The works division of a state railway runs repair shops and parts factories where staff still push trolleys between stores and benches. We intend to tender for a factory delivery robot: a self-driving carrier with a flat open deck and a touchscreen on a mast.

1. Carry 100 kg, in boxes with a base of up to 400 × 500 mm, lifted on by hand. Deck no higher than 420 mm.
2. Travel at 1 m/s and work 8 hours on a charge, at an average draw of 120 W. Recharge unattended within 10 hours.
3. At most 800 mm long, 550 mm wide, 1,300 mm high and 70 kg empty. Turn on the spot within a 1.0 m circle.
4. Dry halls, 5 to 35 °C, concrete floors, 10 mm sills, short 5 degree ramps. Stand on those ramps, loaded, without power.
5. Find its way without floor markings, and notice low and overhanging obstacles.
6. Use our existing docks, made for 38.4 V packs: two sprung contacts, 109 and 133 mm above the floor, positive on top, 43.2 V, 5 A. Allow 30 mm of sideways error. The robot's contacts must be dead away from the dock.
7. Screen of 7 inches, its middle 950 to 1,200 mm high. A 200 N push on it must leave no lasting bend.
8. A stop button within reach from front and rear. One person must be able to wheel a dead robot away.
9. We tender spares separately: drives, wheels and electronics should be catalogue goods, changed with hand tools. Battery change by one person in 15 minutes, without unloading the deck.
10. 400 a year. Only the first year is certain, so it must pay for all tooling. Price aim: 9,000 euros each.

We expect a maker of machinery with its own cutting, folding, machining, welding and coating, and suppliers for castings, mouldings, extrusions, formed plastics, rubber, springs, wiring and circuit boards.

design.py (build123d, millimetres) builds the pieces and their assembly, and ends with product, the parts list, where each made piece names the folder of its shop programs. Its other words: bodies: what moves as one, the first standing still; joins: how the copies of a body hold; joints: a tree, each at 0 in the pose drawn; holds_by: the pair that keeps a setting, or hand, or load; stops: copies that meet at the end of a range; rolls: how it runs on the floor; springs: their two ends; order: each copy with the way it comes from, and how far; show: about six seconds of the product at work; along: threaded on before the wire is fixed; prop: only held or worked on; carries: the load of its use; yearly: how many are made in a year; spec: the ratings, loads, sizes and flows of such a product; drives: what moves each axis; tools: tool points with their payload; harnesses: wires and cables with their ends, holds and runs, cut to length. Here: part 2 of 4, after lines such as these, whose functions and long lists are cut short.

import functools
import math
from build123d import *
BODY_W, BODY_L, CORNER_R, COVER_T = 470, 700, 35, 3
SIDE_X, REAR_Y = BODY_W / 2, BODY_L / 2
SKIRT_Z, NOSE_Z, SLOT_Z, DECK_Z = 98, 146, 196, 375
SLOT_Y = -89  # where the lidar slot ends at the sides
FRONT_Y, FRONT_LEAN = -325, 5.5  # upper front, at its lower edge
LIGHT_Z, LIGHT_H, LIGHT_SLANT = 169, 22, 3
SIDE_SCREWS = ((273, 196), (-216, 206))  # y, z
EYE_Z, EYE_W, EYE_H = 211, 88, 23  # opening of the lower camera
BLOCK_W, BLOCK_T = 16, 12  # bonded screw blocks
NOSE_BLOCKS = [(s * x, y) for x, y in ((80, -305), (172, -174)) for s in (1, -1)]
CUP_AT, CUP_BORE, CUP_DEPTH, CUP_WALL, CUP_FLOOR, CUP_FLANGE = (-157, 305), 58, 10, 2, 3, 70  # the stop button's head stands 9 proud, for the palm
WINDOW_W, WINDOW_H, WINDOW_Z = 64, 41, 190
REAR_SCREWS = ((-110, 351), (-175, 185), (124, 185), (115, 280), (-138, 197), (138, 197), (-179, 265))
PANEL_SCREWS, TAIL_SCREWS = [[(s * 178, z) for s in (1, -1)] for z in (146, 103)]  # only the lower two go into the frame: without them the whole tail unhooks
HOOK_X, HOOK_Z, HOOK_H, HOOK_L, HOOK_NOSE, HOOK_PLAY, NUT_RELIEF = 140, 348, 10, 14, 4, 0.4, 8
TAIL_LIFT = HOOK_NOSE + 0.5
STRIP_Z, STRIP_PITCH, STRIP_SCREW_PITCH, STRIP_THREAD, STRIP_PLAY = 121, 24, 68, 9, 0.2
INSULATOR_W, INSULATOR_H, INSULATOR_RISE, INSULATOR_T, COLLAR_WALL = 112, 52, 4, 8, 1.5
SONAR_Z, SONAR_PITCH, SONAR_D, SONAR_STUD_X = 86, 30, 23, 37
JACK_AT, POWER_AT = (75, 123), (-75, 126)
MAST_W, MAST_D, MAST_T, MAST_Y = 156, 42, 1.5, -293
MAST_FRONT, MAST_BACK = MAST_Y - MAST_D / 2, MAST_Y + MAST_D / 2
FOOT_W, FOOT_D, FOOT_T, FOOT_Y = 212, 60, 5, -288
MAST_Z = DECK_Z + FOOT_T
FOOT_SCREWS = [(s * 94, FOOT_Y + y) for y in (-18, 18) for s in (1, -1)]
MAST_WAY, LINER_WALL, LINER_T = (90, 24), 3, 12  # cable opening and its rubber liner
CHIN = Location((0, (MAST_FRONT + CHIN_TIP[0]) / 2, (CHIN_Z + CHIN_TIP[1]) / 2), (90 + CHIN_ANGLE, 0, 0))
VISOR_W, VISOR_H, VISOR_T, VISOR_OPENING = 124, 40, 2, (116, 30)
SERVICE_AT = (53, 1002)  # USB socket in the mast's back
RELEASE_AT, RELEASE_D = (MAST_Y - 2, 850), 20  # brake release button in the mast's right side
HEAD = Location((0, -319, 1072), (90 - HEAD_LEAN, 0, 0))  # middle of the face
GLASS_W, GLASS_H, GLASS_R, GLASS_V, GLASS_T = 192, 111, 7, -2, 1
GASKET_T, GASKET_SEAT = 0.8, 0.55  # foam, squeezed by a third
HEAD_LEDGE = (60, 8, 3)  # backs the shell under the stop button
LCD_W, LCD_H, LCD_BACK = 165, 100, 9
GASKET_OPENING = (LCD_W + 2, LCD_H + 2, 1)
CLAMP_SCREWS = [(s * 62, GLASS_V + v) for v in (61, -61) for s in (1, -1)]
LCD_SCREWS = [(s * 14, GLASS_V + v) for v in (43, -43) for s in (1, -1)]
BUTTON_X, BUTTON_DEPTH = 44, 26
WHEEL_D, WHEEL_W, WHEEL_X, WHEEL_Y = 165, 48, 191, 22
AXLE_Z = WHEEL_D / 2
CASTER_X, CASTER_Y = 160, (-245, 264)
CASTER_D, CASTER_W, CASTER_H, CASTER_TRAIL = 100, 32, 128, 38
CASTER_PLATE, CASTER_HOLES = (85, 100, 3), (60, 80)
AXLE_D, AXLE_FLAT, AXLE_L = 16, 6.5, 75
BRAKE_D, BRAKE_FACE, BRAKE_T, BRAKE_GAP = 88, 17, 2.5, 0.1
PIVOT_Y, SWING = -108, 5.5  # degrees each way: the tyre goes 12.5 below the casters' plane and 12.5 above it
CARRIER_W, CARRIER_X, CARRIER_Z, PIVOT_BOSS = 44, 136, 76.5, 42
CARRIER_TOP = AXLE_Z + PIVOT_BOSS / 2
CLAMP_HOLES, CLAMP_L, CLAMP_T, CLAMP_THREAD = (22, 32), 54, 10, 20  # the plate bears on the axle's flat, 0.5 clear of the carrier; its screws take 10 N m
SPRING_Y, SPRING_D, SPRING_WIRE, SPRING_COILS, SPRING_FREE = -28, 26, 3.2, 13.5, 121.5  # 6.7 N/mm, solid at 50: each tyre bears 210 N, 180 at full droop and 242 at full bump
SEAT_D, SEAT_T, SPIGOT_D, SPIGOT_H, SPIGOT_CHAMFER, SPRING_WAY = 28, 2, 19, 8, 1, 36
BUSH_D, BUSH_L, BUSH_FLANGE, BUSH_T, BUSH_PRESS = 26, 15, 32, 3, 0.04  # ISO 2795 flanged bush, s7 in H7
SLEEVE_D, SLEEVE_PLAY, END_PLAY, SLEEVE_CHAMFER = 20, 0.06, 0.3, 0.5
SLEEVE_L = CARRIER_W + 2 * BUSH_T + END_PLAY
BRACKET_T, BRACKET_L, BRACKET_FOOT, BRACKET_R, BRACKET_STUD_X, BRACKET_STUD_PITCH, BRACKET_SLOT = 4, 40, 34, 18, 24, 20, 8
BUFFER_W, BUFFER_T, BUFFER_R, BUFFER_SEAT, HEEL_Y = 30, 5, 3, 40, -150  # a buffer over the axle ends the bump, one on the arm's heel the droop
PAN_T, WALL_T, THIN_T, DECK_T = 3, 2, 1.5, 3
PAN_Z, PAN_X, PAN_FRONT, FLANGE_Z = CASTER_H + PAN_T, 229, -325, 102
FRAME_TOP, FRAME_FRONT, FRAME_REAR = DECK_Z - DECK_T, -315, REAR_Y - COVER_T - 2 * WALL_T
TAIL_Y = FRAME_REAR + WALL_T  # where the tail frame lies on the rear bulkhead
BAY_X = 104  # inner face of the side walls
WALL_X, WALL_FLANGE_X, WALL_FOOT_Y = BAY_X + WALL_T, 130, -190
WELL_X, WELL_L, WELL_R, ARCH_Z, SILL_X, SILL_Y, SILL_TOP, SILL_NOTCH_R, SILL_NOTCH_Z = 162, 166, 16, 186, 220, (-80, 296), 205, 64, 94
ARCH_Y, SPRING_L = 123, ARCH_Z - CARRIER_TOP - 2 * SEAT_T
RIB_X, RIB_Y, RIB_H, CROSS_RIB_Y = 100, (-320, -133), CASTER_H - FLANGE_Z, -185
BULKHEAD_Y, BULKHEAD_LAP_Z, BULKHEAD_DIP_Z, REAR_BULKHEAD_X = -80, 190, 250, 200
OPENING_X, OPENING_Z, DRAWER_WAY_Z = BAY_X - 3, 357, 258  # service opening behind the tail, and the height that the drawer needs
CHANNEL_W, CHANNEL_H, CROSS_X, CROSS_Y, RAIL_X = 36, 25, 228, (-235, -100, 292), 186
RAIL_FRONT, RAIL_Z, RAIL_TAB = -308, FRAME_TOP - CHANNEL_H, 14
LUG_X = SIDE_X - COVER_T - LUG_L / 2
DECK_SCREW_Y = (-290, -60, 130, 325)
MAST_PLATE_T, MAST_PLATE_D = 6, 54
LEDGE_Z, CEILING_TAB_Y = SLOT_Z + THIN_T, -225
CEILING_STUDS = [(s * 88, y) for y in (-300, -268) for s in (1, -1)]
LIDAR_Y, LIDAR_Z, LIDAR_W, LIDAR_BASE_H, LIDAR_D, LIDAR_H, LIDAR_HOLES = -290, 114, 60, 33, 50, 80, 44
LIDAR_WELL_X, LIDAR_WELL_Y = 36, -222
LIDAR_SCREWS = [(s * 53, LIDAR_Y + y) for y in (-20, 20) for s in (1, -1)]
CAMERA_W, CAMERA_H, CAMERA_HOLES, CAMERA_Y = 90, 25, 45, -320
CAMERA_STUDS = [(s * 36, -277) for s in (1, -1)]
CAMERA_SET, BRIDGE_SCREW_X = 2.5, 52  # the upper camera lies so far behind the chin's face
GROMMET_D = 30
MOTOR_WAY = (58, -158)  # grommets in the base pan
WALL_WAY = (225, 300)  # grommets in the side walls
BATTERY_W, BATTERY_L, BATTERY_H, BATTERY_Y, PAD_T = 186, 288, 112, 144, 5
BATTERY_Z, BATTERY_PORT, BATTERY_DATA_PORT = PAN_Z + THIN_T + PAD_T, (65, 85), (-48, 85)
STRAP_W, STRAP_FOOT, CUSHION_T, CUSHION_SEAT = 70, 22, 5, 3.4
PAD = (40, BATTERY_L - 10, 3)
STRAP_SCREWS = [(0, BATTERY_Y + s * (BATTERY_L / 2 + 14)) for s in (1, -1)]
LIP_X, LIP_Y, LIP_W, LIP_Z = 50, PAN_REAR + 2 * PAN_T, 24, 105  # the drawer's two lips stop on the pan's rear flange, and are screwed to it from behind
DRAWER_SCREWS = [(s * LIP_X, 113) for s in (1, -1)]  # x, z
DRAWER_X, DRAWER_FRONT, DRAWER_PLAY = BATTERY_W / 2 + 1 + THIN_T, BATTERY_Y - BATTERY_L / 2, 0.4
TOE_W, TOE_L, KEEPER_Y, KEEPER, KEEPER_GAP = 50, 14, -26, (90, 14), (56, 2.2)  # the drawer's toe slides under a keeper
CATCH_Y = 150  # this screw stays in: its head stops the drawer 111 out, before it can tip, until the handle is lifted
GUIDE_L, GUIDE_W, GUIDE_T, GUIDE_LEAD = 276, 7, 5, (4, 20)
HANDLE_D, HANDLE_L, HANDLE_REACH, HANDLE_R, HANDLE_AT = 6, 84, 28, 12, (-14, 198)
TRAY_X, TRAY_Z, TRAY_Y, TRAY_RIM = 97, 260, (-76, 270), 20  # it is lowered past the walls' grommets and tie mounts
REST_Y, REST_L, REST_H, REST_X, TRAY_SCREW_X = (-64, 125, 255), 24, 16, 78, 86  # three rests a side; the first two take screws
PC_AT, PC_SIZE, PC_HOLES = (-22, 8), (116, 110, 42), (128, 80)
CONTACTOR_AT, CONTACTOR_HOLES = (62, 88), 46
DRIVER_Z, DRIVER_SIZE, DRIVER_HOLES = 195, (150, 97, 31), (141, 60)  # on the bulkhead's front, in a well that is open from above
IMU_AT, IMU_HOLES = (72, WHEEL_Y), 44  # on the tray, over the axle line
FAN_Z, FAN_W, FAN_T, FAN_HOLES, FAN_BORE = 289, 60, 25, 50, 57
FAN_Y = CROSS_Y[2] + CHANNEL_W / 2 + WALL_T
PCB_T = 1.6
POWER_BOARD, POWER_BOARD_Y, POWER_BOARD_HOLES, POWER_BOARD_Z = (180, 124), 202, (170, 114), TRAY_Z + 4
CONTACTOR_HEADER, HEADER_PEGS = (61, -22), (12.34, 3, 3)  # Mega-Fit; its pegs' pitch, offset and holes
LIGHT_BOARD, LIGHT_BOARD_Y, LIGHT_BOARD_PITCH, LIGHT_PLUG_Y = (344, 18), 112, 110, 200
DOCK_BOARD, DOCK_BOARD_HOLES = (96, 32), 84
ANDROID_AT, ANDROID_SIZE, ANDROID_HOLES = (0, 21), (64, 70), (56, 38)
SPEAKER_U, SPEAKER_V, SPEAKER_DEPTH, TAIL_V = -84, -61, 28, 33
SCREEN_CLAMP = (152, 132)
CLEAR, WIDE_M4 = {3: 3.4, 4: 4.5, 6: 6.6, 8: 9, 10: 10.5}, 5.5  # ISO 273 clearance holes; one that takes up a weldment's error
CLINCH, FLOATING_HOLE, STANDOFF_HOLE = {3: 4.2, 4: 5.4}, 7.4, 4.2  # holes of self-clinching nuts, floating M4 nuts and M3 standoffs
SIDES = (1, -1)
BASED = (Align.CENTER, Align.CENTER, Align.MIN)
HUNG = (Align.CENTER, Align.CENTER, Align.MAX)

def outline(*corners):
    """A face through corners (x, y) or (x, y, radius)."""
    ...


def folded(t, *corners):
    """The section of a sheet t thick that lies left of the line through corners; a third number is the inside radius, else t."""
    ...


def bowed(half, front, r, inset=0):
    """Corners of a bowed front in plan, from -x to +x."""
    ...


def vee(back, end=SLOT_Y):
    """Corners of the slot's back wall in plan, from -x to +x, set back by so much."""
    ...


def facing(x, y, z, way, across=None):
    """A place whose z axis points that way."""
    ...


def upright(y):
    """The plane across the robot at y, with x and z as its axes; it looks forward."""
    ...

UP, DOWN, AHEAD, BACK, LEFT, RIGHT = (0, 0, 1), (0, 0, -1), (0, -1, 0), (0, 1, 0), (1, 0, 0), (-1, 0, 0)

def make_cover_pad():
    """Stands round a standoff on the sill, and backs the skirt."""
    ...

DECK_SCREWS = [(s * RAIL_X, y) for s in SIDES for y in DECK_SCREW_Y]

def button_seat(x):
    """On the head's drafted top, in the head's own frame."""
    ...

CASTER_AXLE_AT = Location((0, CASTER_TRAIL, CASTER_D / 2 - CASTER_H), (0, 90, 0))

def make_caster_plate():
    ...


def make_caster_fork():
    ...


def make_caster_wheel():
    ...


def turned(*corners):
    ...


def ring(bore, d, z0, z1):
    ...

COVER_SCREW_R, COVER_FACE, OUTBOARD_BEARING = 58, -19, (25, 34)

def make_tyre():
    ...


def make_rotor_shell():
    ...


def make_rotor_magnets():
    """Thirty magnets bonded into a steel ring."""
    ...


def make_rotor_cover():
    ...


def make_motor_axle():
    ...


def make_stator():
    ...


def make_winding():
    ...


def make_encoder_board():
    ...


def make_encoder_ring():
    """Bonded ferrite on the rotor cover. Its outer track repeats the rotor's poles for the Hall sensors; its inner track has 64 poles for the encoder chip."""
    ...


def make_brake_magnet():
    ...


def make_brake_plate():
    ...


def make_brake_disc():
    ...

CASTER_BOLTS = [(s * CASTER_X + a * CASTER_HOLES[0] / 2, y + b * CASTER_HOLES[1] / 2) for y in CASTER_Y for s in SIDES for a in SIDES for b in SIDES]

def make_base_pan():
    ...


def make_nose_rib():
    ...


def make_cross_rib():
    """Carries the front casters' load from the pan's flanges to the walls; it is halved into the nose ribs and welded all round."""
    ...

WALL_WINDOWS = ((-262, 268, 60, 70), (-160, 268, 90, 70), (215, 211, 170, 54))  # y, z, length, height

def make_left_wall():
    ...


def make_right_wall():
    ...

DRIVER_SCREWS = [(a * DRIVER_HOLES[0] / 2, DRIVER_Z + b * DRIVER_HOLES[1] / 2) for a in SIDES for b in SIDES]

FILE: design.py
def make_front_bulkhead():
    x = PAN_X - 2 * PAN_T
    half = [(x, PAN_Z), (x, RAIL_Z, 3), (WALL_X + 0.1, RAIL_Z), (WALL_X + 0.1, BULKHEAD_LAP_Z - 0.3), (BAY_X - 0.1, BULKHEAD_LAP_Z - 0.3), (BAY_X - 0.1, BULKHEAD_DIP_Z, 2)]
    with BuildPart() as bulkhead:
        with BuildSketch():
            add(outline(*half, *[(-c[0], *c[1:]) for c in half[::-1]]))
            with Locations((0, 265)), GridLocations(2 * CASTER_X, 0, 2, 1):
                RectangleRounded(60, 100, 12, mode=Mode.SUBTRACT)
            with Locations(*DRIVER_SCREWS):
                Circle(CLINCH[4] / 2, mode=Mode.SUBTRACT)
        extrude(amount=WALL_T)
    return bulkhead.part


def make_rear_bulkhead():
    half = [(OPENING_X, OPENING_Z, 4), (OPENING_X, SKIRT_Z, 2), (REAR_BULKHEAD_X, SKIRT_Z, 2), (REAR_BULKHEAD_X, FRAME_TOP, 2)]
    with BuildPart() as bulkhead:
        with BuildSketch():
            add(outline(*half, *[(-c[0], *c[1:]) for c in half[::-1]]))
            with Locations((0, TAIL_LIFT / 2)):  # room for the tail's cup and nuts as it is lifted
                with Locations(CUP_AT):
                    SlotCenterToCenter(TAIL_LIFT, CUP_FLANGE + 2, rotation=90, mode=Mode.SUBTRACT)
                with Locations(*REAR_SCREWS, *PANEL_SCREWS):
                    SlotCenterToCenter(TAIL_LIFT, NUT_RELIEF, rotation=90, mode=Mode.SUBTRACT)
            with Locations((0, HOOK_Z)), GridLocations(2 * (HOOK_X - WALL_T), 0, 2, 1):
                Rectangle(2 * (WALL_T + HOOK_PLAY), HOOK_H + TAIL_LIFT + 1, align=(Align.CENTER, Align.MIN), mode=Mode.SUBTRACT)
            with Locations(*TAIL_SCREWS):
                Circle(CLINCH[3] / 2, mode=Mode.SUBTRACT)
        extrude(amount=WALL_T)
    return bulkhead.part


def channel(x0, x1):
    """Open downward, its top on z = 0."""
    w = CHANNEL_W / 2
    with BuildPart() as bar:
        with BuildSketch(Plane.YZ.offset(x0)):
            add(folded(WALL_T, (w, -CHANNEL_H), (w, 0), (-w, 0), (-w, -CHANNEL_H)))
        extrude(amount=x1 - x0)
    return bar.part


def make_crossmember():
    with BuildPart() as bar:
        add(channel(-CROSS_X, CROSS_X))
        with GridLocations(2 * LUG_X, 0, 2, 1):
            Hole(CLINCH[4] / 2)
        with BuildSketch(), GridLocations(2 * RAIL_X, 0, 2, 1), GridLocations(CHANNEL_W - WALL_T, 0, 2, 1):
            Rectangle(WALL_T + 0.4, RAIL_TAB + 0.3)  # these slots place the deck rails for welding
        extrude(amount=-WALL_T, mode=Mode.SUBTRACT)
    return bar.part


def make_deck_rail():
    with BuildPart() as rail:
        add(channel(RAIL_FRONT, FRAME_REAR))
        with Locations(*[(y, 0) for y in DECK_SCREW_Y]):
            Hole(FLOATING_HOLE / 2)
        with Locations(*[(y, 0, -CHANNEL_H) for y in CROSS_Y]), GridLocations(0, CHANNEL_W - WALL_T, 1, 2):
            Box(RAIL_TAB, WALL_T, WALL_T, align=HUNG)
    return rail.part


def make_tray_rest():
    top = TRAY_Z - WALL_T
    with BuildPart() as rest:
        with BuildSketch(Plane.XZ):
            add(folded(WALL_T, (BAY_X, top - REST_H), (BAY_X, top), (REST_X, top)))
        extrude(amount=REST_L / 2, both=True)
        with Locations((TRAY_SCREW_X, 0, top)):
            Hole(CLINCH[4] / 2)
    return rest.part


def make_drawer_guide():
    with BuildPart() as guide:
        with BuildSketch():
            add(outline((0, 0), (GUIDE_W, 0), (GUIDE_W, GUIDE_L), (GUIDE_LEAD[0], GUIDE_L), (0, GUIDE_L - GUIDE_LEAD[1])))
        extrude(amount=GUIDE_T)
    return guide.part


def make_drawer_keeper():
    with BuildPart() as keeper:
        with BuildSketch():
            Rectangle(*KEEPER, align=(Align.CENTER, Align.MIN))
            Rectangle(*KEEPER_GAP, align=(Align.CENTER, Align.MIN), mode=Mode.SUBTRACT)
        extrude(amount=PAN_T)
    return keeper.part


def make_mast_plate():
    with BuildPart() as plate:
        with BuildSketch():
            with Locations((0, FOOT_Y)):
                Rectangle(2 * BAY_X, MAST_PLATE_D)
            with Locations((0, MAST_Y)):
                SlotOverall(*MAST_WAY, mode=Mode.SUBTRACT)
            with Locations(*FOOT_SCREWS):
                Circle(3, mode=Mode.SUBTRACT)  # M6
        extrude(amount=MAST_PLATE_T)
    return plate.part


def make_wheel_arch():
    """With bulkhead, wall and sill it makes a box, whose top takes the spring; it has a hole for either side."""
    y, top, width = ARCH_Y, ARCH_Z + WALL_T, SILL_X - WALL_X
    with BuildPart() as arch:
        with BuildSketch(Plane.YZ):
            add(folded(WALL_T, (y, PAN_Z), (y, top), (BULKHEAD_Y, top)))
        extrude(amount=width)
        with Locations(*[(x, SPRING_Y, top) for x in (CARRIER_X - WALL_X, SILL_X - CARRIER_X)]):
            Hole(CLINCH[4] / 2)
    return arch.part


LIGHT_BOARD_HOLES = [(k - 1.5) * LIGHT_BOARD_PITCH for k in range(4)]


def make_sill():
    with BuildPart() as sill:
        with BuildSketch():
            add(outline((SILL_Y[0], PAN_Z), (SILL_Y[1], PAN_Z), (SILL_Y[1], SILL_TOP, 8), (SILL_Y[0], SILL_TOP)))
            with Locations(SIDE_SCREWS[0], *[(LIGHT_BOARD_Y + y, LIGHT_Z) for y in LIGHT_BOARD_HOLES]):
                Circle(STANDOFF_HOLE / 2, mode=Mode.SUBTRACT)
            with Locations((LIGHT_PLUG_Y, LIGHT_Z)):
                RectangleRounded(24, 22, 4, mode=Mode.SUBTRACT)
            with Locations((WHEEL_Y, SILL_NOTCH_Z)):
                Circle(SILL_NOTCH_R, mode=Mode.SUBTRACT)  # clears the hub's drum at full bump
        extrude(amount=WALL_T)
    return sill.part


def make_fan_plate():
    x = FAN_W / 2 + 4
    with BuildPart() as plate:
        with BuildSketch():
            add(outline((-x, DRAWER_WAY_Z, 4), (x, DRAWER_WAY_Z, 4), (x, RAIL_Z - 6, 2), (-x, RAIL_Z - 6, 2)))
            with Locations((0, FAN_Z)):
                Circle(FAN_BORE / 2, mode=Mode.SUBTRACT)
                with GridLocations(FAN_HOLES, FAN_HOLES, 2, 2):
                    Circle(2.6, mode=Mode.SUBTRACT)
        extrude(amount=WALL_T)
    return plate.part


POST_H, POST_Y, HANGER_AT, LIDAR_POST_AT = 40, MOTOR_WAY[1] - 22, (52, -45), (-12, -160)


def make_tie_post():
    """Waisted for the tie of a lead that runs along it, slotted for one that runs across."""
    with BuildPart() as post:
        with BuildSketch():
            add(outline((-11, 0), (11, 0), (7, POST_H / 2), (7, POST_H, 2), (-7, POST_H, 2), (-7, POST_H / 2)))
            with Locations((0, POST_H - 10)), GridLocations(14, 0, 2, 1):
                RectangleRounded(6, 8, 1.5, mode=Mode.SUBTRACT)
            with Locations((0, POST_H - 18)):
                SlotOverall(6, 3, mode=Mode.SUBTRACT)
        extrude(amount=WALL_T)
    return post.part


def make_slot_ceiling():
    x, inset, start = SIDE_X - COVER_T, COVER_T + 0.8, -270
    bend = x - 2 * THIN_T
    side = [(SIDE_X - inset, start - 2), (bend - 1, start - 2), (bend - 1, start), (bend, start), (bend, SLOT_Y)]
    with BuildPart() as ceiling:
        with BuildSketch():
            add(outline(*bowed(SIDE_X, FRONT_Y, CORNER_R, inset), *side, *vee(11)[::-1], *[(-u, v) for u, v in side[::-1]]))
            with Locations((0, CEILING_TAB_Y)):
                RectangleRounded(24, 30, 3)  # carries the tie of the camera's cable
            with Locations(*CEILING_STUDS, *CAMERA_STUDS):
                Circle(2, mode=Mode.SUBTRACT)  # flush M4 studs
        extrude(amount=THIN_T)
        with BuildSketch(upright(SLOT_Y)):
            add(folded(THIN_T, (bend - 0.5, 0), (x, 0), (x, 18)))
        mirror(extrude(amount=SLOT_Y - start), about=Plane.YZ)
        with Locations(Location((0, SIDE_SCREWS[1][0], SIDE_SCREWS[1][1] - SLOT_Z), (0, 90, 0))):
            Cylinder(CLINCH[3] / 2, BODY_W, mode=Mode.SUBTRACT)
    return ceiling.part


# ---- Suspension

AXLE_SCREWS = [(a * CLAMP_HOLES[0] / 2, WHEEL_Y + b * CLAMP_HOLES[1] / 2) for a in SIDES for b in SIDES]
SEAT_THREAD = 14


def buffer_seat(y):
    """The height of the arm under a buffer, which so meets the pan flat."""
    swing = math.radians(SWING)
    return AXLE_Z + (CASTER_H - BUFFER_T - AXLE_Z) / math.cos(swing) - abs(y - PIVOT_Y) * math.tan(swing)


def carrier_side():
    """The arm's outline in y and z, with the axle's seat."""
    rear, front, low = WHEEL_Y + CLAMP_L / 2, HEEL_Y - BUFFER_SEAT / 2, AXLE_Z - PIVOT_BOSS / 2
    crown, heel = [[(y, buffer_seat(y), 4) for y in ends] for ends in ((rear, WHEEL_Y - BUFFER_SEAT / 2), (HEEL_Y + BUFFER_SEAT / 2, front))]
    with BuildSketch() as side:
        add(outline((front, CARRIER_TOP, 6), (PIVOT_Y - 16, low, 16), (PIVOT_Y + 16, low, 16), (PIVOT_Y + 34, CARRIER_Z, 10), (rear, CARRIER_Z, 2),
                    *crown, (WHEEL_Y - 30, CARRIER_TOP, 10), (PIVOT_Y, CARRIER_TOP, 10), *heel))
        with Locations((WHEEL_Y, CARRIER_Z)):
            SlotCenterToCenter(2 * (AXLE_Z - CARRIER_Z), AXLE_D, rotation=90, mode=Mode.SUBTRACT)
    return side.face()


def make_carrier():
    side = carrier_side()
    with BuildPart() as carrier:
        with BuildSketch(Plane.YZ):
            add(side)
            with Locations((PIVOT_Y, AXLE_Z)):
                Circle(BUSH_D / 2, mode=Mode.SUBTRACT)  # H7
        extrude(amount=CARRIER_W / 2, both=True)
        chamfer(carrier.edges().filter_by(lambda edge: edge.is_closed), 0.5)
        with Locations(*[(x, y, CARRIER_Z) for x, y in AXLE_SCREWS]):
            Cylinder(4, CLAMP_THREAD, align=BASED, mode=Mode.SUBTRACT)  # M8
        with Locations((0, SPRING_Y, CARRIER_TOP)):
            Cylinder(2, SEAT_THREAD, align=HUNG, mode=Mode.SUBTRACT)  # M4
    return carrier.part


def make_wheel_spring():
    return ring(SPRING_D - 2 * SPRING_WIRE, SPRING_D, 0, SPRING_L)


def make_spring_seat():
    bore, r, top, c = CLEAR[4] / 2, SPIGOT_D / 2, SEAT_T + SPIGOT_H, SPIGOT_CHAMFER
    return turned((bore, 0), (SEAT_D / 2, 0), (SEAT_D / 2, SEAT_T), (r, SEAT_T), (r, top - c), (r - c, top), (bore, top))


def make_pivot_bracket():
    """Its leg bears on the sleeve's end at x = 0; the slots let it find that place."""
    y, low = BRACKET_L / 2, AXLE_Z - BRACKET_R
    with BuildPart() as bracket:
        with BuildSketch(Plane.XZ):
            add(folded(BRACKET_T, (BRACKET_FOOT, CASTER_H), (0, CASTER_H), (0, low)))
        extrude(amount=y, both=True)
        fillet(bracket.edges().filter_by(Axis.X).group_by(Axis.Z)[0], BRACKET_R)
        with BuildSketch(Plane.YZ), Locations((0, AXLE_Z)):
            Circle(CLEAR[10] / 2)
        extrude(amount=BRACKET_T, mode=Mode.SUBTRACT)
        with BuildSketch(Plane.XY.offset(CASTER_H)), Locations((BRACKET_STUD_X, 0)), GridLocations(0, BRACKET_STUD_PITCH, 1, 2):
            SlotOverall(BRACKET_SLOT, CLEAR[6])
        extrude(amount=-BRACKET_T, mode=Mode.SUBTRACT)
    return bracket.part


def make_pivot_sleeve():
    bore, r, c = CLEAR[10] / 2, (SLEEVE_D - SLEEVE_PLAY) / 2, SLEEVE_CHAMFER
    return turned((bore, 0), (r - c, 0), (r, c), (r, SLEEVE_L - c), (r - c, SLEEVE_L), (bore, SLEEVE_L))


def make_clamp_plate():
    with BuildPart() as plate:
        with BuildSketch():
            RectangleRounded(CARRIER_W, CLAMP_L, 5)
            with GridLocations(*CLAMP_HOLES, 2, 2):
                Circle(CLEAR[8] / 2, mode=Mode.SUBTRACT)
        extrude(amount=CLAMP_T)
    return plate.part


def make_buffer():
    with BuildPart() as buffer:
        with BuildSketch():
            RectangleRounded(BUFFER_W, BUFFER_W, BUFFER_R)
        extrude(amount=BUFFER_T)
    return buffer.part


def make_bush():
    bore, r, low = SLEEVE_D / 2, (BUSH_D + BUSH_PRESS) / 2, BUSH_T - BUSH_L
    return turned((bore, low), (r - 0.4, low), (r, low + 0.4), (r, 0), (BUSH_FLANGE / 2, 0), (BUSH_FLANGE / 2, BUSH_T), (bore + 0.4, BUSH_T), (bore, BUSH_T - 0.4))


# ---- Brackets and trays

def make_lidar_bracket():
    x, low = LIDAR_WELL_X - 1, LIDAR_Z - WALL_T - CASTER_H
    with BuildPart() as bracket:
        with BuildSketch(Plane.XZ):
            add(folded(WALL_T, (-x - 27, -WALL_T), (-x, -WALL_T), (-x, low), (x, low), (x, -WALL_T), (x + 27, -WALL_T)))
        extrude(amount=LIDAR_W / 2, both=True)
        with GridLocations(LIDAR_HOLES, LIDAR_HOLES, 2, 2):
            Hole(CLEAR[3] / 2)
        with Locations(*[(u, v - LIDAR_Y) for u, v in LIDAR_SCREWS]):
            Hole(CLEAR[4] / 2)
    return bracket.part


def make_camera_bracket():
    back = CAMERA_Y + CAMERA_H
    with BuildPart() as bracket:
        with BuildSketch(Plane.YZ):
            add(folded(WALL_T, (back, EYE_Z + 14), (back, LEDGE_Z), (back + 27, LEDGE_Z)))
        extrude(amount=CAMERA_W / 2, both=True)
        with BuildSketch(upright(back + WALL_T)), Locations((0, EYE_Z)):
            RectangleRounded(18, 9, 2)
            with GridLocations(CAMERA_HOLES, 0, 2, 1):
                Circle(CLEAR[3] / 2)
        extrude(amount=WALL_T, mode=Mode.SUBTRACT)
        with Locations(*[(x, y, LEDGE_Z) for x, y in CAMERA_STUDS]):
            Hole(CLEAR[4] / 2)
    return bracket.part


LUG_V, LUG_DEPTH = -8, CAMERA_SET + CAMERA_H + WALL_T


def make_camera_plate():
    with BuildPart() as plate:
        with BuildSketch():
            RectangleRounded(VISOR_OPENING[0] - 2, CAMERA_H + 2, 3)
            RectangleRounded(22, 12, 2, mode=Mode.SUBTRACT)
            with Locations(*[(s * x, v) for s in SIDES for x, v in ((CAMERA_HOLES / 2, 0), (BRIDGE_SCREW_X, LUG_V))]):
                Circle(CLEAR[3] / 2, mode=Mode.SUBTRACT)
        extrude(amount=WALL_T)
    return plate.part


def make_camera_lug():
    x, low = MAST_W / 2 - MAST_T, -LUG_DEPTH - THIN_T
    with BuildPart() as lug:
        with BuildSketch(Plane.XZ):
            add(folded(THIN_T, (BRIDGE_SCREW_X - 6, low), (x, low), (x, -10)))
        extrude(amount=6, both=True)
        with Locations((BRIDGE_SCREW_X, 0, low)):
            Hole(CLINCH[3] / 2)
    return lug.part


def make_battery_drawer():
    x = DRAWER_X
    with BuildPart() as drawer:
        with BuildSketch(upright(BATTERY_Y)):
            add(folded(THIN_T, (-x, 35), (-x, 0), (x, 0), (x, 35)))
        extrude(amount=BATTERY_L / 2, both=True)
        with BuildSketch(), Locations((0, BATTERY_Y)):
            RectangleRounded(STRAP_W, BATTERY_L + 2 * STRAP_FOOT, 3)
            with Locations((0, -BATTERY_L / 2 - STRAP_FOOT)):
                RectangleRounded(TOE_W, 2 * TOE_L, 6)
        extrude(amount=THIN_T)
        with BuildSketch(Plane.YZ.offset(LIP_X)):
            add(folded(THIN_T, (BATTERY_Y + BATTERY_L / 2, 0), (LIP_Y, 0), (LIP_Y, LIP_Z - PAN_Z)))
        mirror(extrude(amount=LIP_W / 2, both=True), about=Plane.YZ)
        with BuildSketch(upright(LIP_Y + THIN_T)), Locations(*[(u, z - PAN_Z) for u, z in DRAWER_SCREWS]):
            Circle(WIDE_M4 / 2)
        extrude(amount=THIN_T, mode=Mode.SUBTRACT)
        with Locations((0, CATCH_Y)):
            Hole(CLINCH[3] / 2)
        with Locations(*STRAP_SCREWS):
            Hole(2)  # flush M4 studs
    return drawer.part


def make_battery_strap():
    y, top = BATTERY_L / 2 + 1, PAD_T + BATTERY_H + CUSHION_SEAT
    end = BATTERY_L / 2 + STRAP_FOOT
    with BuildPart() as strap:
        with BuildSketch(Plane.YZ):
            add(folded(THIN_T, (-end, 0), (-y, 0), (-y, top), (y, top), (y, 0), (end, 0)))
        extrude(amount=STRAP_W / 2, both=True)
        with Locations(*[(u, v - BATTERY_Y) for u, v in STRAP_SCREWS]):
            Hole(CLEAR[4] / 2)
    return strap.part


def make_drawer_handle():
    """A bent rod; its two ends stand on z = 0."""
    y = HANDLE_L / 2
    with BuildPart() as handle:
        with BuildLine(Plane.YZ) as path:
            FilletPolyline((-y, 0), (-y, HANDLE_REACH), (y, HANDLE_REACH), (y, 0), radius=HANDLE_R)
        with BuildSketch(), Locations((0, -y)):
            Circle(HANDLE_D / 2)
        sweep(path=path.line)
    return handle.part


def soft_pad(t):
    with BuildPart() as pad:
        with BuildSketch():
            RectangleRounded(*PAD)
        extrude(amount=t)
    return pad.part


def make_battery_pad():
    return soft_pad(PAD_T)


def make_strap_cushion():
    return soft_pad(CUSHION_T)


def make_mast_liner():
    with BuildPart() as liner:
        with BuildSketch():
            SlotOverall(*MAST_WAY)
            SlotOverall(*[size - 2 * LINER_WALL for size in MAST_WAY], mode=Mode.SUBTRACT)
        extrude(amount=LINER_T)
    return liner.part


def make_head_ledge():
    with BuildPart() as ledge:
        with BuildSketch():
            RectangleRounded(*HEAD_LEDGE[:2], 2)
        extrude(amount=HEAD_LEDGE[2])
    return ledge.part


PC_SCREWS = [(PC_AT[0] + a * PC_HOLES[0] / 2, PC_AT[1] + b * PC_HOLES[1] / 2) for a in SIDES for b in SIDES]
CONTACTOR_SCREWS = [(CONTACTOR_AT[0], CONTACTOR_AT[1] + s * CONTACTOR_HOLES / 2) for s in SIDES]
IMU_SCREWS = [(IMU_AT[0], IMU_AT[1] + s * IMU_HOLES / 2) for s in SIDES]
TRAY_SCREWS = [(s * TRAY_SCREW_X, y) for s in SIDES for y in REST_Y[:2]]
POWER_BOARD_SCREWS = [(a * POWER_BOARD_HOLES[0] / 2, b * POWER_BOARD_HOLES[1] / 2) for a in (-1, 0, 1) for b in SIDES]


def make_electronics_tray():
    low = TRAY_Z - WALL_T
    with BuildPart() as tray:
        with BuildSketch(upright(TRAY_Y[1])):
            add(folded(WALL_T, (-TRAY_X, TRAY_Z + TRAY_RIM), (-TRAY_X, low), (TRAY_X, low), (TRAY_X, TRAY_Z + TRAY_RIM)))
        extrude(amount=TRAY_Y[1] - TRAY_Y[0])
        with BuildSketch(Plane.XY.offset(low)):
            with Locations(*PC_SCREWS, *CONTACTOR_SCREWS):
                Circle(CLINCH[4] / 2)
            with Locations(*[(x, POWER_BOARD_Y + y) for x, y in POWER_BOARD_SCREWS]):
                Circle(STANDOFF_HOLE / 2)
            with Locations(*IMU_SCREWS):
                Circle(CLINCH[3] / 2)
            with Locations(*TRAY_SCREWS):
                Circle(WIDE_M4 / 2)
        extrude(amount=WALL_T, mode=Mode.SUBTRACT)
    return tray.part


ANDROID_SCREWS = [(ANDROID_AT[0] + a * ANDROID_HOLES[0] / 2, ANDROID_AT[1] + 12 + b * ANDROID_HOLES[1] / 2) for a in SIDES for b in SIDES]


def make_screen_clamp():
    """A folded tab holds the speaker over the sound slots."""
    root = SPEAKER_V + 3 * THIN_T
    with BuildPart() as clamp:
        with BuildSketch():
            with Locations((0, GLASS_V)):
                RectangleRounded(*SCREEN_CLAMP, 4)
            with Locations((SPEAKER_U - 6, root)):
                Rectangle(20, 16, align=Align.MIN)
            with Locations((-SCREEN_CLAMP[0] / 2, TAIL_V)):
                RectangleRounded(70, 22, 3, mode=Mode.SUBTRACT)
            with Locations(*CLAMP_SCREWS, *LCD_SCREWS):
                Circle(CLEAR[3] / 2, mode=Mode.SUBTRACT)
            with Locations(*ANDROID_SCREWS):
                Circle(STANDOFF_HOLE / 2, mode=Mode.SUBTRACT)
        extrude(amount=THIN_T)
        with BuildSketch(Plane.YZ.offset(SPEAKER_U)):
            add(folded(THIN_T, (root, THIN_T), (SPEAKER_V, THIN_T), (SPEAKER_V, LCD_BACK - SPEAKER_DEPTH - 6)))
        extrude(amount=6, both=True)
    return clamp.part


def make_screen_gasket():
    with BuildPart() as gasket:
        with BuildSketch():
            RectangleRounded(GLASS_W, GLASS_H, GLASS_R)
            RectangleRounded(*GASKET_OPENING, mode=Mode.SUBTRACT)
        extrude(amount=GASKET_T)
    return gasket.part


# ---- Circuit boards, bare

def bare_board(size, holes):
    with BuildPart() as board:
        with BuildSketch():
            Rectangle(*size)
            with Locations(*holes):
                Circle(1.6, mode=Mode.SUBTRACT)
        extrude(amount=PCB_T)
    return board.part


def make_power_board():
    pitch, offset, d = HEADER_PEGS
    with BuildPart() as board:
        add(bare_board(POWER_BOARD, POWER_BOARD_SCREWS))
        with Locations(CONTACTOR_HEADER), Locations((0, -offset)), GridLocations(pitch, 0, 2, 1):
            Hole(d / 2)
    return board.part


def make_light_board():
    return bare_board(LIGHT_BOARD, [(x, 0) for x in LIGHT_BOARD_HOLES])


def make_dock_board():
    return bare_board(DOCK_BOARD, [(s * DOCK_BOARD_HOLES / 2, 0) for s in SIDES])


# ---- Bought units

USB_A, USB_C, RJ45, XT60 = (12.6, 5.2, 12.5), (8.6, 2.8, 7), (12, 11, 13.5), (16, 8.6, 10)  # socket mouths: width, height, depth
XT60_PITCH, LIDAR_PORT_Z = 7.2, 22


def make_lidar():
    with BuildPart() as lidar:
        with BuildSketch():
            RectangleRounded(LIDAR_W, LIDAR_W, 4)
        extrude(amount=LIDAR_BASE_H)
        add(turned((0, LIDAR_BASE_H), (LIDAR_D / 2, LIDAR_BASE_H), (LIDAR_D / 2 - 1.5, LIDAR_H, 3), (0, LIDAR_H)))
        with GridLocations(LIDAR_HOLES, LIDAR_HOLES, 2, 2):
            Cylinder(1.5, 8, align=BASED, mode=Mode.SUBTRACT)
        with Locations(facing(0, LIDAR_W / 2, LIDAR_PORT_Z, BACK)):
            Box(*USB_C, align=HUNG, mode=Mode.SUBTRACT)
    return lidar.part


def make_depth_camera():
    with BuildPart() as camera:
        with BuildSketch():
            SlotOverall(CAMERA_W, CAMERA_H)
        extrude(amount=-CAMERA_H)
        for x, r in ((-22.5, 5), (22.5, 5), (-5, 3.5), (7, 3)):  # two infrared eyes, projector, colour eye
            with Locations((x, 0)):
                Cone(r - 1, r, 1, align=HUNG, mode=Mode.SUBTRACT)
        with Locations((0, 0, -CAMERA_H)):
            Box(*USB_C, align=BASED, mode=Mode.SUBTRACT)
            with GridLocations(CAMERA_HOLES, 0, 2, 1):
                Cylinder(1.5, 6, align=BASED, mode=Mode.SUBTRACT)
    return camera.part


PC_PORT_Z, PC_USB_X, PC_LAN_X, PC_SMA_X, PC_POWER_X = 18, (-30, -10, 10), 31, 50, -25

def make_computer():
    w, l, h = PC_SIZE
    with BuildPart() as computer:
        Box(w, l, h, align=BASED)
        Box(PC_HOLES[0] + 12, PC_HOLES[1] + 16, 2, align=BASED)
        with Locations((0, 0, h)), GridLocations(7, 0, 15, 1):
            Box(4, l, 9, align=HUNG, mode=Mode.SUBTRACT)  # cooling fins
        with GridLocations(*PC_HOLES, 2, 2):
            Hole(CLEAR[4] / 2)
        with Locations(facing(0, -l / 2, PC_PORT_Z, AHEAD)):
            with Locations(*[(x, 0) for x in PC_USB_X]):
                Box(*USB_A, align=HUNG, mode=Mode.SUBTRACT)
            with Locations((PC_LAN_X, 0)):
                Box(*RJ45, align=HUNG, mode=Mode.SUBTRACT)
                with Locations((0, -RJ45[1] / 2)):
                    Box(8, 4, RJ45[2], align=(Align.CENTER, Align.MIN, Align.MAX))  # contact comb
            with GridLocations(2 * PC_SMA_X, 0, 2, 1):
                Cylinder(3.1, 7, align=BASED)  # SMA
        with Locations(facing(PC_POWER_X, l / 2, PC_PORT_Z, BACK)):
            Box(10.4, 7.4, 7, align=HUNG, mode=Mode.SUBTRACT)  # Micro-Fit 2x3: supply and RS-232
    return computer.part


DRIVER_SOCKETS = {"left phases": (50, -2, 19.4, 8.4), "right phases": (-50, -2, 19.4, 8.4), "left signals": (50, 22, 13.3, 7.3), "right signals": (-50, 22, 13.3, 7.3),
                  "power": (18, -12, *XT60[:2]), "control": (10, 30, 20.4, 6.2)}  # x, height, mouth


def make_servo_driver():
    w, l, h = DRIVER_SIZE
    with BuildPart() as driver:
        Box(w, l, 4, align=BASED)
        Box(w - 20, l, h, align=BASED)
        with GridLocations(*DRIVER_HOLES, 2, 2):
            Hole(CLEAR[4] / 2)
        with Locations((0, -34, h)), GridLocations(8, 0, 14, 1):
            Box(3, 18, 2, align=HUNG, mode=Mode.SUBTRACT)
        for x, y, a, b in DRIVER_SOCKETS.values():
            with Locations((x, y, h)):
                Box(a, b, XT60[2], align=HUNG, mode=Mode.SUBTRACT)
        x, y, *_ = DRIVER_SOCKETS["power"]
        with Locations((x, y, h)), GridLocations(XT60_PITCH, 0, 2, 1):
            Cylinder(2.2, XT60[2], align=HUNG)
    return driver.part


CONTACTOR_H, TERMINAL_PITCH = 38, 20


def make_contactor():
    with BuildPart() as contactor:
        with BuildSketch():
            SlotCenterToCenter(CONTACTOR_HOLES, 12, rotation=90)
        extrude(amount=2)
        Cylinder(18, CONTACTOR_H, align=BASED)
        with GridLocations(0, CONTACTOR_HOLES, 1, 2):
            Hole(CLEAR[4] / 2)
        with Locations((0, 0, CONTACTOR_H)):
            Box(30, 2, 8, align=BASED)  # barrier between the terminals
            with GridLocations(0, TERMINAL_PITCH, 1, 2):
                Cylinder(2, 10, align=HUNG, mode=Mode.SUBTRACT)
    return contactor.part


IMU_H = 14


def make_inertial_unit():
    with BuildPart() as unit:
        Box(IMU_HOLES + 8, 14, 2, align=BASED)
        Box(34, 34, IMU_H, align=BASED)
        with GridLocations(IMU_HOLES, 0, 2, 1):
            Hole(CLEAR[3] / 2)
        with Locations((0, 0, IMU_H)):
            Box(10.2, 4.9, 5, align=HUNG, mode=Mode.SUBTRACT)  # JST PH 4
    return unit.part


def make_battery():
    with BuildPart() as battery:
        Box(BATTERY_W, BATTERY_L, BATTERY_H, align=BASED)
        fillet(battery.edges(), 4)
        with Locations(facing(BATTERY_PORT[0], BATTERY_L / 2, BATTERY_PORT[1], BACK)):
            Box(*XT60, align=HUNG, mode=Mode.SUBTRACT)
            with GridLocations(XT60_PITCH, 0, 2, 1):
                Cylinder(2.2, XT60[2], align=HUNG)
        with Locations(facing(BATTERY_DATA_PORT[0], BATTERY_L / 2, BATTERY_DATA_PORT[1], BACK)):
            Box(10.4, 6.2, 7, align=HUNG, mode=Mode.SUBTRACT)  # JST XH 3: CAN and the standby output
    return battery.part


def make_fan():
    with BuildPart() as fan:
        with BuildSketch(Plane.XY, Plane.XY.offset(FAN_T - 4)):
            RectangleRounded(FAN_W, FAN_W, 4)
            with GridLocations(FAN_HOLES, FAN_HOLES, 2, 2):
                Circle(2.15, mode=Mode.SUBTRACT)
        extrude(amount=4)
        Cylinder(FAN_W / 2 - 0.2, FAN_T, align=BASED)
        Cylinder(FAN_BORE / 2, FAN_T, align=BASED, mode=Mode.SUBTRACT)
        Cylinder(15.5, FAN_T - 1, align=BASED)
        with PolarLocations(22, 3):
            Box(14, 3, 3, align=BASED)  # struts
        with Locations((0, 0, 14)), PolarLocations(20.5, 7):
            Box(13, 1.2, 18, rotation=(40, 0, 0))  # blades
    return fan.part


SONAR_BACK = 16


def make_sonar():
    """z = 0 lies on the back of the panel."""
    with BuildPart() as sonar:
        Box(2 * SONAR_STUD_X + 10, 12, INSULATOR_T, align=HUNG)
        Box(60, 25, SONAR_BACK, align=HUNG)
        with GridLocations(SONAR_PITCH, 0, 2, 1):
            Cylinder(SONAR_D / 2, COVER_T + 1, align=BASED)
            with Locations((0, 0, COVER_T + 1)):
                Cone(7, 9.5, 3, align=HUNG, mode=Mode.SUBTRACT)
        with GridLocations(2 * SONAR_STUD_X, 0, 2, 1):
            Hole(CLEAR[3] / 2)
    return sonar.part


def make_charging_socket():
    with BuildPart() as socket:
        with BuildSketch():
            RectangleRounded(13.5, 13.5, 2)
        extrude(amount=1.5)
        Cylinder(5.5, 10, align=HUNG)
        Cylinder(4.6, 16, align=HUNG)
        with Locations((0, 0, -16)), GridLocations(5, 0, 2, 1):
            Box(0.5, 2.8, 5, align=HUNG)
        add(ring(2.5, 5.8, -9, 2), mode=Mode.SUBTRACT)  # 5.5 x 2.5 barrel plug
    return socket.part


def make_service_socket():
    with BuildPart() as socket:
        Box(18, 10, 1, align=BASED)
        Box(15, 7, 15, align=HUNG)
        with Locations((0, 0, -MAST_T)):
            Box(16.2, 3, 1.5, align=HUNG)  # catches
        with Locations((0, 0, 1)):
            Box(*USB_A, align=HUNG, mode=Mode.SUBTRACT)
    return socket.part


ANDROID_PARTS = {"heat sink": (0, 12, 28, 28, 7), "network": (-18, -27, 16, 16, 13.5), "USB": (0, -31, 12, 8, 5.5), "supply": (18, -31, 8, 8, 6.5),
                 "speaker": (28, -18, 5, 6, 6), "screen": (29.5, TAIL_V - ANDROID_AT[1], 5, 20, 2)}  # x, y, size


def make_android_board():
    """Seen from its parts' side, which looks toward the back of the head."""
    with BuildPart() as board:
        add(bare_board(ANDROID_SIZE, [(u - ANDROID_AT[0], v - ANDROID_AT[1]) for u, v in ANDROID_SCREWS]))
        for x, y, *size in ANDROID_PARTS.values():
            with Locations((x, y, PCB_T)):
                Box(*size, align=BASED)
    return board.part


def make_speaker():
    return turned((0, 0), (7, 0), (7, 2), (11.5, 2), (14, 4.5), (14, 5.5), (12, 5.5), (5, 3.5), (0, 4.2))


def make_aerial():
    with BuildPart() as aerial:
        Box(45, 14, 1, align=BASED)
        Box(6, 5, 2.5, align=BASED)
    return aerial.part


STOP_RISE, STOP_TRAVEL, STOP_TABS = 22, 4, [(x, y) for x in (-4.4, 4.4) for y in (-6.7, 6.7)]


def make_stop_body():
    return turned((0, -9.5), (8, -9.5), (8, 0), (10, 0), (10, 5, 1.2), (6.7, 5), (6.7, 0), (0, 0))


def make_stop_head():
    return turned((0, 4.2), (6.6, 4.2), (6.6, 9), (11, 9), (11, 12), (15, 12, 1), (15, STOP_RISE, 6), (0, STOP_RISE))


def make_stop_contacts():
    with BuildPart() as contacts:
        with Locations((0, 0, -9.5)):
            Box(20, 20, 6, align=HUNG)
            fillet(contacts.edges().filter_by(Axis.Z), 2)
            with GridLocations(8.8, 0, 2, 1):
                Box(8.5, 17.8, 18.5, align=HUNG)
        with Locations(*[(x, y, -28) for x, y in STOP_TABS]):
            Box(2.8, 0.5, 6, align=HUNG)
    return contacts.part


def push_switch(d, collar, rise, tabs):
    with BuildPart() as body:
        add(turned((0, -30), (d / 2 - 1, -30), (d / 2 - 1, -16), (d / 2, -16), (d / 2, 0), (collar / 2, 0), (collar / 2, rise - 0.8), (collar / 2 - 0.8, rise), (d / 2 - 2.4, rise), (d / 2 - 2.4, -3.3), (0, -3.3)))
        with Locations(*[(x, y, -30) for x, y in tabs]):
            Box(0.5, 2.8, 7, align=HUNG)
    return body.part


POWER_TABS, START_TABS, PUSH_TRAVEL = ((-5.5, 0), (5.5, 0), (0, -5.5), (0, 5.5)), ((-4, 0), (4, 0)), 3


def make_power_cap():
    return turned((0, -0.3), (8.5, -0.3), (8.5, 2.5, 0.3), (0, 2.5))


def make_start_cap():
    return turned((0, -0.3), (7, -0.3), (7, 8.2), (12, 8.2), (12, 14, 2.5), (0, 14))


def make_release_switch():
    r = RELEASE_D / 2
    with BuildPart() as body:
        add(turned((0, -14), (r - 0.1, -14), (r - 0.1, 0), (r + 1.5, 0), (r + 1.5, 3, 1), (r - 2.4, 3), (r - 2.4, -3.3), (0, -3.3)))
        with Locations((0, 0, -MAST_T)):
            Box(5, RELEASE_D + 1, 1.5, align=HUNG)  # catches
        with Locations(*[(x, y, -14) for x, y in START_TABS]):
            Box(0.5, 2.8, 7, align=HUNG)
    return body.part


def make_release_cap():
    """It lies just below its bezel, so that a load can't press it."""
    return turned((0, -0.3), (7.5, -0.3), (7.5, 2.5, 0.3), (0, 2.5))


def grommet(t):
    r = GROMMET_D / 2
    return turned((r - 3, -2.2, 1), (r + 2, -2.2, 1), (r + 2, 0), (r, 0), (r, t), (r + 2, t), (r + 2, t + 2.2, 1), (r - 3, t + 2.2, 1))


MOUNT_H = 5


def make_tie_mount():
    with BuildPart() as mount:
        Box(19, 19, 1.5, align=BASED)
        Box(9, 6, MOUNT_H, align=BASED)
        with Locations((0, 0, 1.5)):
            Box(5, 6, 2, align=BASED, mode=Mode.SUBTRACT)
    return mount.part


# ---- Fasteners

def screw(d, length, head, key, top):
    """head: its outline from the shank to the axis; key: the hexagon socket across flats."""
    with BuildPart() as part:
        add(turned((0, -length), (0.39 * d, -length), (d / 2, 0.11 * d - length), *head, (0, top)))
        with BuildSketch(Plane.XY.offset(top)):
            RegularPolygon(key / 2, 6, major_radius=False)
        extrude(amount=-0.35 * d, mode=Mode.SUBTRACT)
    return part.part


@functools.cache
def button_screw(d, length):
    across, high, key = {3: (5.7, 1.65, 2), 4: (7.6, 2.2, 2.5), 4.8: (9.1, 3.98, 3)}[d]
    return screw(d, length, [(d / 2, 0), (across / 2, 0), (across / 2, 0.15 * high), (0.44 * across, high, 0.7 * high)], key, high)


def cap_screw(d, length):
    return screw(d, length, [(d / 2, 0), (0.75 * d + 0.5, 0), (0.75 * d + 0.5, 0.9 * d), (0.65 * d + 0.5, d)], 0.75 * d, d)


def countersunk_screw(d, length):
    return screw(d, length, [(d / 2, -0.62 * d), (1.12 * d, 0)], {4: 2.5, 6: 4}[d], 0)


def hexagon(d, flats, high, flange=0):
    with BuildPart() as nut:
        with BuildSketch():
            RegularPolygon(flats / 2, 6, major_radius=False)
        extrude(amount=high)
        if flange:
            Cylinder(flange / 2, 1.5, align=BASED)
        if d:
            Hole(d / 2)
    return nut.part


def caster_bolt(length):
    with BuildPart() as bolt:
        add(hexagon(0, 13, 5.3))
        add(turned((0, -length), (3.4, -length), (4, 0.6 - length), (4, 0), (0, 0)))
    return bolt.part


def clinch_nut(d):
    across, high = {3: (6.3, 1.5), 4: (7.9, 2)}[d]
    return turned((d / 2, -0.9), (CLINCH[d] / 2, -0.9), (CLINCH[d] / 2, 0), (across / 2, 0), (across / 2, high), (d / 2, high))


def make_floating_nut():
    return turned((2, -1.4), (FLOATING_HOLE / 2, -1.4), (FLOATING_HOLE / 2, 0), (5.6, 0), (5.6, 3.3), (2, 3.3))


def lock_nut(d, flats):
    high = {10: 8.4}.get(d, 0.8 * d)
    with BuildPart() as nut:
        add(hexagon(0, flats, high))
        with Locations((0, 0, high)):
            Cone(0.47 * flats, 0.4 * flats, 0.2 * d + 1, align=BASED)  # nylon insert
        Hole(d / 2)
    return nut.part


def stud(d, length):
    return turned((0, 0), (d / 2, 0), (d / 2, length - 0.12 * d), (0.39 * d, length), (0, length))


# ---- Places

REAR = upright(REAR_Y).location
HUBS = [facing(s * WHEEL_X, WHEEL_Y, AXLE_Z, (s, 0, 0), DOWN) for s in SIDES]
PIVOTS = [facing(s * CARRIER_X, PIVOT_Y, AXLE_Z, (s, 0, 0)) for s in SIDES]
CASTERS = [Location((s * CASTER_X, y, CASTER_H), (0, 0, 180 * (y < 0))) for y in CASTER_Y for s in SIDES]
LUGS = [(s * LUG_X, y) for y in CROSS_Y for s in SIDES]
CAMERAS = [facing(0, CAMERA_Y, EYE_Z, AHEAD), CHIN * Pos(0, 0, -CAMERA_SET)]
LIGHT_BOARDS = [facing(s * (SILL_X + 6), LIGHT_BOARD_Y, LIGHT_Z, (s, 0, 0)) for s in SIDES]
AERIALS = [facing(s * (SIDE_X - COVER_T), WALL_WINDOWS[1][0], WALL_WINDOWS[1][1], (-s, 0, 0)) for s in SIDES]
OVER = Rot(180, 0, 0)


def astern(x, z, y=REAR_Y):
    """A place that looks out of the rear, upright."""
    return facing(x, y, z, BACK, RIGHT)


def in_head(u, v, depth):
    """A place in the head that looks toward its back."""
    return HEAD * Location((u, v, -depth), (0, 180, 0))


STOPS = [HEAD * button_seat(-BUTTON_X), astern(*CUP_AT, REAR_Y - COVER_T - CUP_DEPTH)]
START, POWER, JACK = HEAD * button_seat(BUTTON_X), astern(*POWER_AT), astern(*JACK_AT)
INSULATOR = astern(0, STRIP_Z, REAR_Y - COVER_T - INSULATOR_T)
SONAR, SERVICE = astern(0, SONAR_Z, REAR_Y - COVER_T), astern(*SERVICE_AT, MAST_BACK)
DOCK_Y = REAR_Y - COVER_T - BLOCK_T
BLOCKS = [*[Pos(x, y, PAN_Z) for x, y in NOSE_BLOCKS], *[astern(s * DOCK_BOARD_HOLES / 2, WINDOW_Z, DOCK_Y) for s in SIDES]]
DRIVER, COMPUTER, CONTACTOR = facing(0, BULKHEAD_Y - WALL_T, DRIVER_Z, AHEAD), Pos(*PC_AT, TRAY_Z), Pos(*CONTACTOR_AT, TRAY_Z)
IMU, BATTERY, RELEASE = Location((*IMU_AT, TRAY_Z), (0, 0, 90)), Pos(0, BATTERY_Y, BATTERY_Z), facing(-MAST_W / 2, *RELEASE_AT, RIGHT)
SPRING_SEATS = [facing(s * CARRIER_X, SPRING_Y, z, way) for s in SIDES for z, way in ((CARRIER_TOP, UP), (ARCH_Z, DOWN))]
COLLARS = [facing(s * (SIDE_X - COVER_T), y, z, (s, 0, 0)) for s in SIDES for y, z in SIDE_SCREWS]
POSTS = [*[facing(s * MOTOR_WAY[0], POST_Y, PAN_Z, AHEAD) for s in SIDES], *[facing(s * HANGER_AT[0], HANGER_AT[1], CASTER_H, (-s, 0, 0), (0, s, 0)) for s in SIDES], facing(*LIDAR_POST_AT, PAN_Z, BACK, RIGHT)]
ANDROID, SPEAKER = in_head(*ANDROID_AT, LCD_BACK + 6), HEAD * facing(SPEAKER_U, SPEAKER_V, -SPEAKER_DEPTH, AHEAD)
# Tie mounts: what each is stuck to, and its place; the bundle runs along the mount's x.
# Those in the mast face its open neck and the camera's window; nothing is tied inside the closed tube.
MAST_LANES = {"mast": -22, "camera": -58, "network": 60}
MOUNTS = {
    **{f"{lane} top": ("Mast channel-1", facing(x, MAST_BACK - MAST_T, 962, AHEAD, UP)) for lane, x in MAST_LANES.items()},
    "mast foot": ("Right wall-1", facing(-BAY_X, -218, 290, LEFT)),
    "camera foot": ("Right wall-1", facing(-BAY_X, -185, 315, LEFT)),
    "network foot": ("Left wall-1", facing(BAY_X, -185, 315, RIGHT)),
    "right front": ("Right wall-1", facing(-BAY_X, -98, 300, LEFT)),
    "right middle": ("Right wall-1", facing(-BAY_X, 90, 300, LEFT)),
    "left middle": ("Left wall-1", facing(BAY_X, 100, 318, RIGHT)),
    "left front": ("Left wall-1", facing(BAY_X, -45, 305, RIGHT)),
    "left rear": ("Left wall-1", facing(BAY_X, 292, 298, RIGHT)),
    "right rear": ("Right wall-1", facing(-BAY_X, 292, 298, LEFT)),
    "left brake": ("Left wall-1", facing(BAY_X, -145, 205, RIGHT)),
    "right brake": ("Right wall-1", facing(-BAY_X, -145, 205, LEFT)),
    "left tail": ("Tail frame-1", facing(82, TAIL_Y, 190, AHEAD, UP)),
    "right tail": ("Tail frame-1", facing(-82, TAIL_Y, 190, AHEAD, UP)),
    "left light": ("Left wall-1", facing(WALL_X, 215, 254, LEFT, UP)),
    "right light": ("Right wall-1", facing(-WALL_X, 215, 254, RIGHT, UP)),
    "tray": ("Electronics tray-1", facing(24, 95, TRAY_Z, UP, BACK)),
    "tray front": ("Electronics tray-1", facing(62, -55, TRAY_Z, UP, BACK)),
    "left aerial": ("Left wall-1", facing(BAY_X, -102, 272, RIGHT)),
    "right aerial": ("Right wall-1", facing(-BAY_X, -102, 272, LEFT)),
    "ceiling": ("Slot ceiling-1", facing(0, CEILING_TAB_Y, LEDGE_Z, UP, BACK)),
    "lidar": ("Base pan-1", facing(0, -200, PAN_Z, UP, BACK)),
}


def put(piece, places):
    return [place * piece for place in places]


if __name__ == "__main__":
    m3x6, m3x8, m3x10, m4x8, m4x10 = button_screw(3, 6), button_screw(3, 8), button_screw(3, 10), button_screw(4, 8), button_screw(4, 10)
    clinch, standoff, insert, m4_nut, m4_stud = clinch_nut(4), ring(3, STANDOFF_HOLE, 0, 6), ring(3, 4, -6, 0), lock_nut(4, 7), stud(4, 10)
    assembly = Compound(children=[
        make_base_pan(),  # Base pan-1
        *put(make_nose_rib(), [facing(s * RIB_X - PAN_T / 2, 0, CASTER_H, LEFT) for s in SIDES]),  # Nose rib
        facing(0, CROSS_RIB_Y + PAN_T / 2, CASTER_H, AHEAD) * make_cross_rib(),  # Cross rib-1
        make_left_wall(),  # Left wall-1
        make_right_wall(),  # Right wall-1
        upright(BULKHEAD_Y).location * make_front_bulkhead(),  # Front bulkhead-1
        upright(TAIL_Y).location * make_rear_bulkhead(),  # Rear bulkhead-1
        *put(make_crossmember(), [Pos(0, y, RAIL_Z) for y in CROSS_Y]),  # Crossmember
        *put(make_deck_rail(), [Location((s * RAIL_X, 0, FRAME_TOP), (0, 0, 90)) for s in SIDES]),  # Deck rail
        Pos(0, 0, FRAME_TOP - MAST_PLATE_T) * make_mast_plate(),  # Mast plate-1
        *put(make_wheel_arch(), [Pos(x, 0) for x in (WALL_X, -SILL_X)]),  # Wheel arch
        *put(clinch, [Pos(s * CARRIER_X, SPRING_Y, ARCH_Z + WALL_T) for s in SIDES]),  # Arch nut
        *put(make_tray_rest(), [Location((0, y, 0), (0, 0, turn)) for turn in (0, 180) for y in REST_Y]),  # Tray rest
        *put(make_drawer_guide(), [Pos(DRAWER_X + DRAWER_PLAY, DRAWER_FRONT, PAN_Z), facing(-DRAWER_X - DRAWER_PLAY, DRAWER_FRONT, PAN_Z + GUIDE_T, DOWN, RIGHT)]),  # Drawer guide
        facing(0, KEEPER_Y, PAN_Z, AHEAD) * make_drawer_keeper(),  # Drawer keeper-1
        *put(make_sill(), [Plane.YZ.offset(x).location for x in (SILL_X, -SILL_X - WALL_T)]),  # Sill
        upright(FAN_Y).location * make_fan_plate(),  # Fan plate-1
        *put(make_tie_post(), POSTS),  # Tie post
        *put(clinch, [facing(x, y, RAIL_Z - WALL_T, DOWN) for x, y in LUGS]),  # Lug nut
        *put(make_floating_nut(), [facing(x, y, FRAME_TOP - WALL_T, DOWN) for x, y in DECK_SCREWS]),  # Deck nut
        *put(clinch, [astern(x, z, BULKHEAD_Y) for x, z in DRIVER_SCREWS]),  # Driver nut
        *put(clinch, [Pos(x, y, PAN_Z) for x, y in LIDAR_SCREWS]),  # Pan nut
        *put(clinch, [facing(x, LIP_Y - PAN_T, z, AHEAD) for x, z in DRAWER_SCREWS]),  # Drawer nut
        *put(clinch_nut(3), [facing(x, FRAME_REAR, z, AHEAD) for x, z in TAIL_SCREWS]),  # Bulkhead nut
        Pos(0, MAST_Y, MAST_Z - LINER_T - 1) * make_mast_liner(),  # Mast liner-1
        *put(standoff, [board * Pos(x, 0, -6) for board in LIGHT_BOARDS for x in LIGHT_BOARD_HOLES]),  # Light standoff
        *put(ring(3, STANDOFF_HOLE, 0, 12), [facing(s * SILL_X, *SIDE_SCREWS[0], (s, 0, 0)) for s in SIDES]),  # Cover standoff
        *put(make_cover_pad(), [collar * OVER for collar in COLLARS[::2]]),  # Cover pad
        *put(grommet(PAN_T), [Pos(s * MOTOR_WAY[0], MOTOR_WAY[1], CASTER_H) for s in SIDES]),  # Pan grommet
        *put(grommet(WALL_T), [facing(s * BAY_X, *WALL_WAY, (s, 0, 0)) for s in SIDES]),  # Wall grommet
        *put(make_tie_mount(), [place for _, place in MOUNTS.values()]),  # Tie mount

        *put(make_caster_plate(), CASTERS),  # Caster plate
        *put(make_caster_fork(), CASTERS),  # Caster fork
        *put(make_caster_wheel(), [caster * CASTER_AXLE_AT for caster in CASTERS]),  # Caster wheel
        *put(caster_bolt(16), [facing(x, y, CASTER_H - CASTER_PLATE[2], DOWN) for x, y in CASTER_BOLTS]),  # Caster bolt
        *put(hexagon(8, 13, 8, 17.9), [Pos(x, y, PAN_Z) for x, y in CASTER_BOLTS]),  # Caster nut

        *put(make_motor_axle(), HUBS),  # Motor axle
        *put(make_stator(), HUBS),  # Stator
        *put(make_winding(), HUBS),  # Winding
        *put(make_encoder_board(), HUBS),  # Encoder board
        *put(ring(17, 22.8, -26, -16), HUBS),  # Inboard bearing inner ring
        *put(ring(23, 35, -26, -16), HUBS),  # Inboard bearing outer ring
        *put(ring(15, 20.4, *OUTBOARD_BEARING), HUBS),  # Outboard bearing inner ring
        *put(ring(20.6, 32, *OUTBOARD_BEARING), HUBS),  # Outboard bearing outer ring
        *put(make_brake_magnet(), HUBS),  # Brake magnet
        *put(make_brake_plate(), [hub * Pos(0, 0, BRAKE_FACE) for hub in HUBS]),  # Brake armature
        *put(make_brake_disc(), [hub * Pos(0, 0, BRAKE_FACE + BRAKE_T + BRAKE_GAP) for hub in HUBS]),  # Brake disc
        *put(make_brake_plate(), [hub * Pos(0, 0, BRAKE_FACE + 2 * (BRAKE_T + BRAKE_GAP)) for hub in HUBS]),  # Brake plate
        *put(make_rotor_magnets(), HUBS),  # Rotor magnets
        *put(make_rotor_shell(), HUBS),  # Rotor shell
        *put(make_rotor_cover(), HUBS),  # Rotor cover
        *put(make_encoder_ring(), HUBS),  # Encoder ring
        *put(m4x8, [hub * Rot(0, 0, 60 * k) * Pos(COVER_SCREW_R, 0, COVER_FACE - 3) * OVER for hub in HUBS for k in range(6)]),  # Rotor screw
        *put(make_tyre(), HUBS),  # Tyre
        *put(make_carrier(), [Pos(s * CARRIER_X, 0) for s in SIDES]),  # Carrier
        *put(make_clamp_plate(), [Pos(s * CARRIER_X, WHEEL_Y, AXLE_Z - AXLE_FLAT - CLAMP_T) for s in SIDES]),  # Clamp plate
        *put(cap_screw(8, 25), [Pos(s * CARRIER_X + x, y, AXLE_Z - AXLE_FLAT - CLAMP_T) * OVER for s in SIDES for x, y in AXLE_SCREWS]),  # Clamp screw
        *put(make_spring_seat(), SPRING_SEATS),  # Spring seat
        *put(button_screw(4, 20), [seat * Pos(0, 0, SEAT_T + SPIGOT_H) for seat in SPRING_SEATS]),  # Seat screw
        *put(make_wheel_spring(), [seat * Pos(0, 0, SEAT_T) for seat in SPRING_SEATS[::2]]),  # Wheel spring
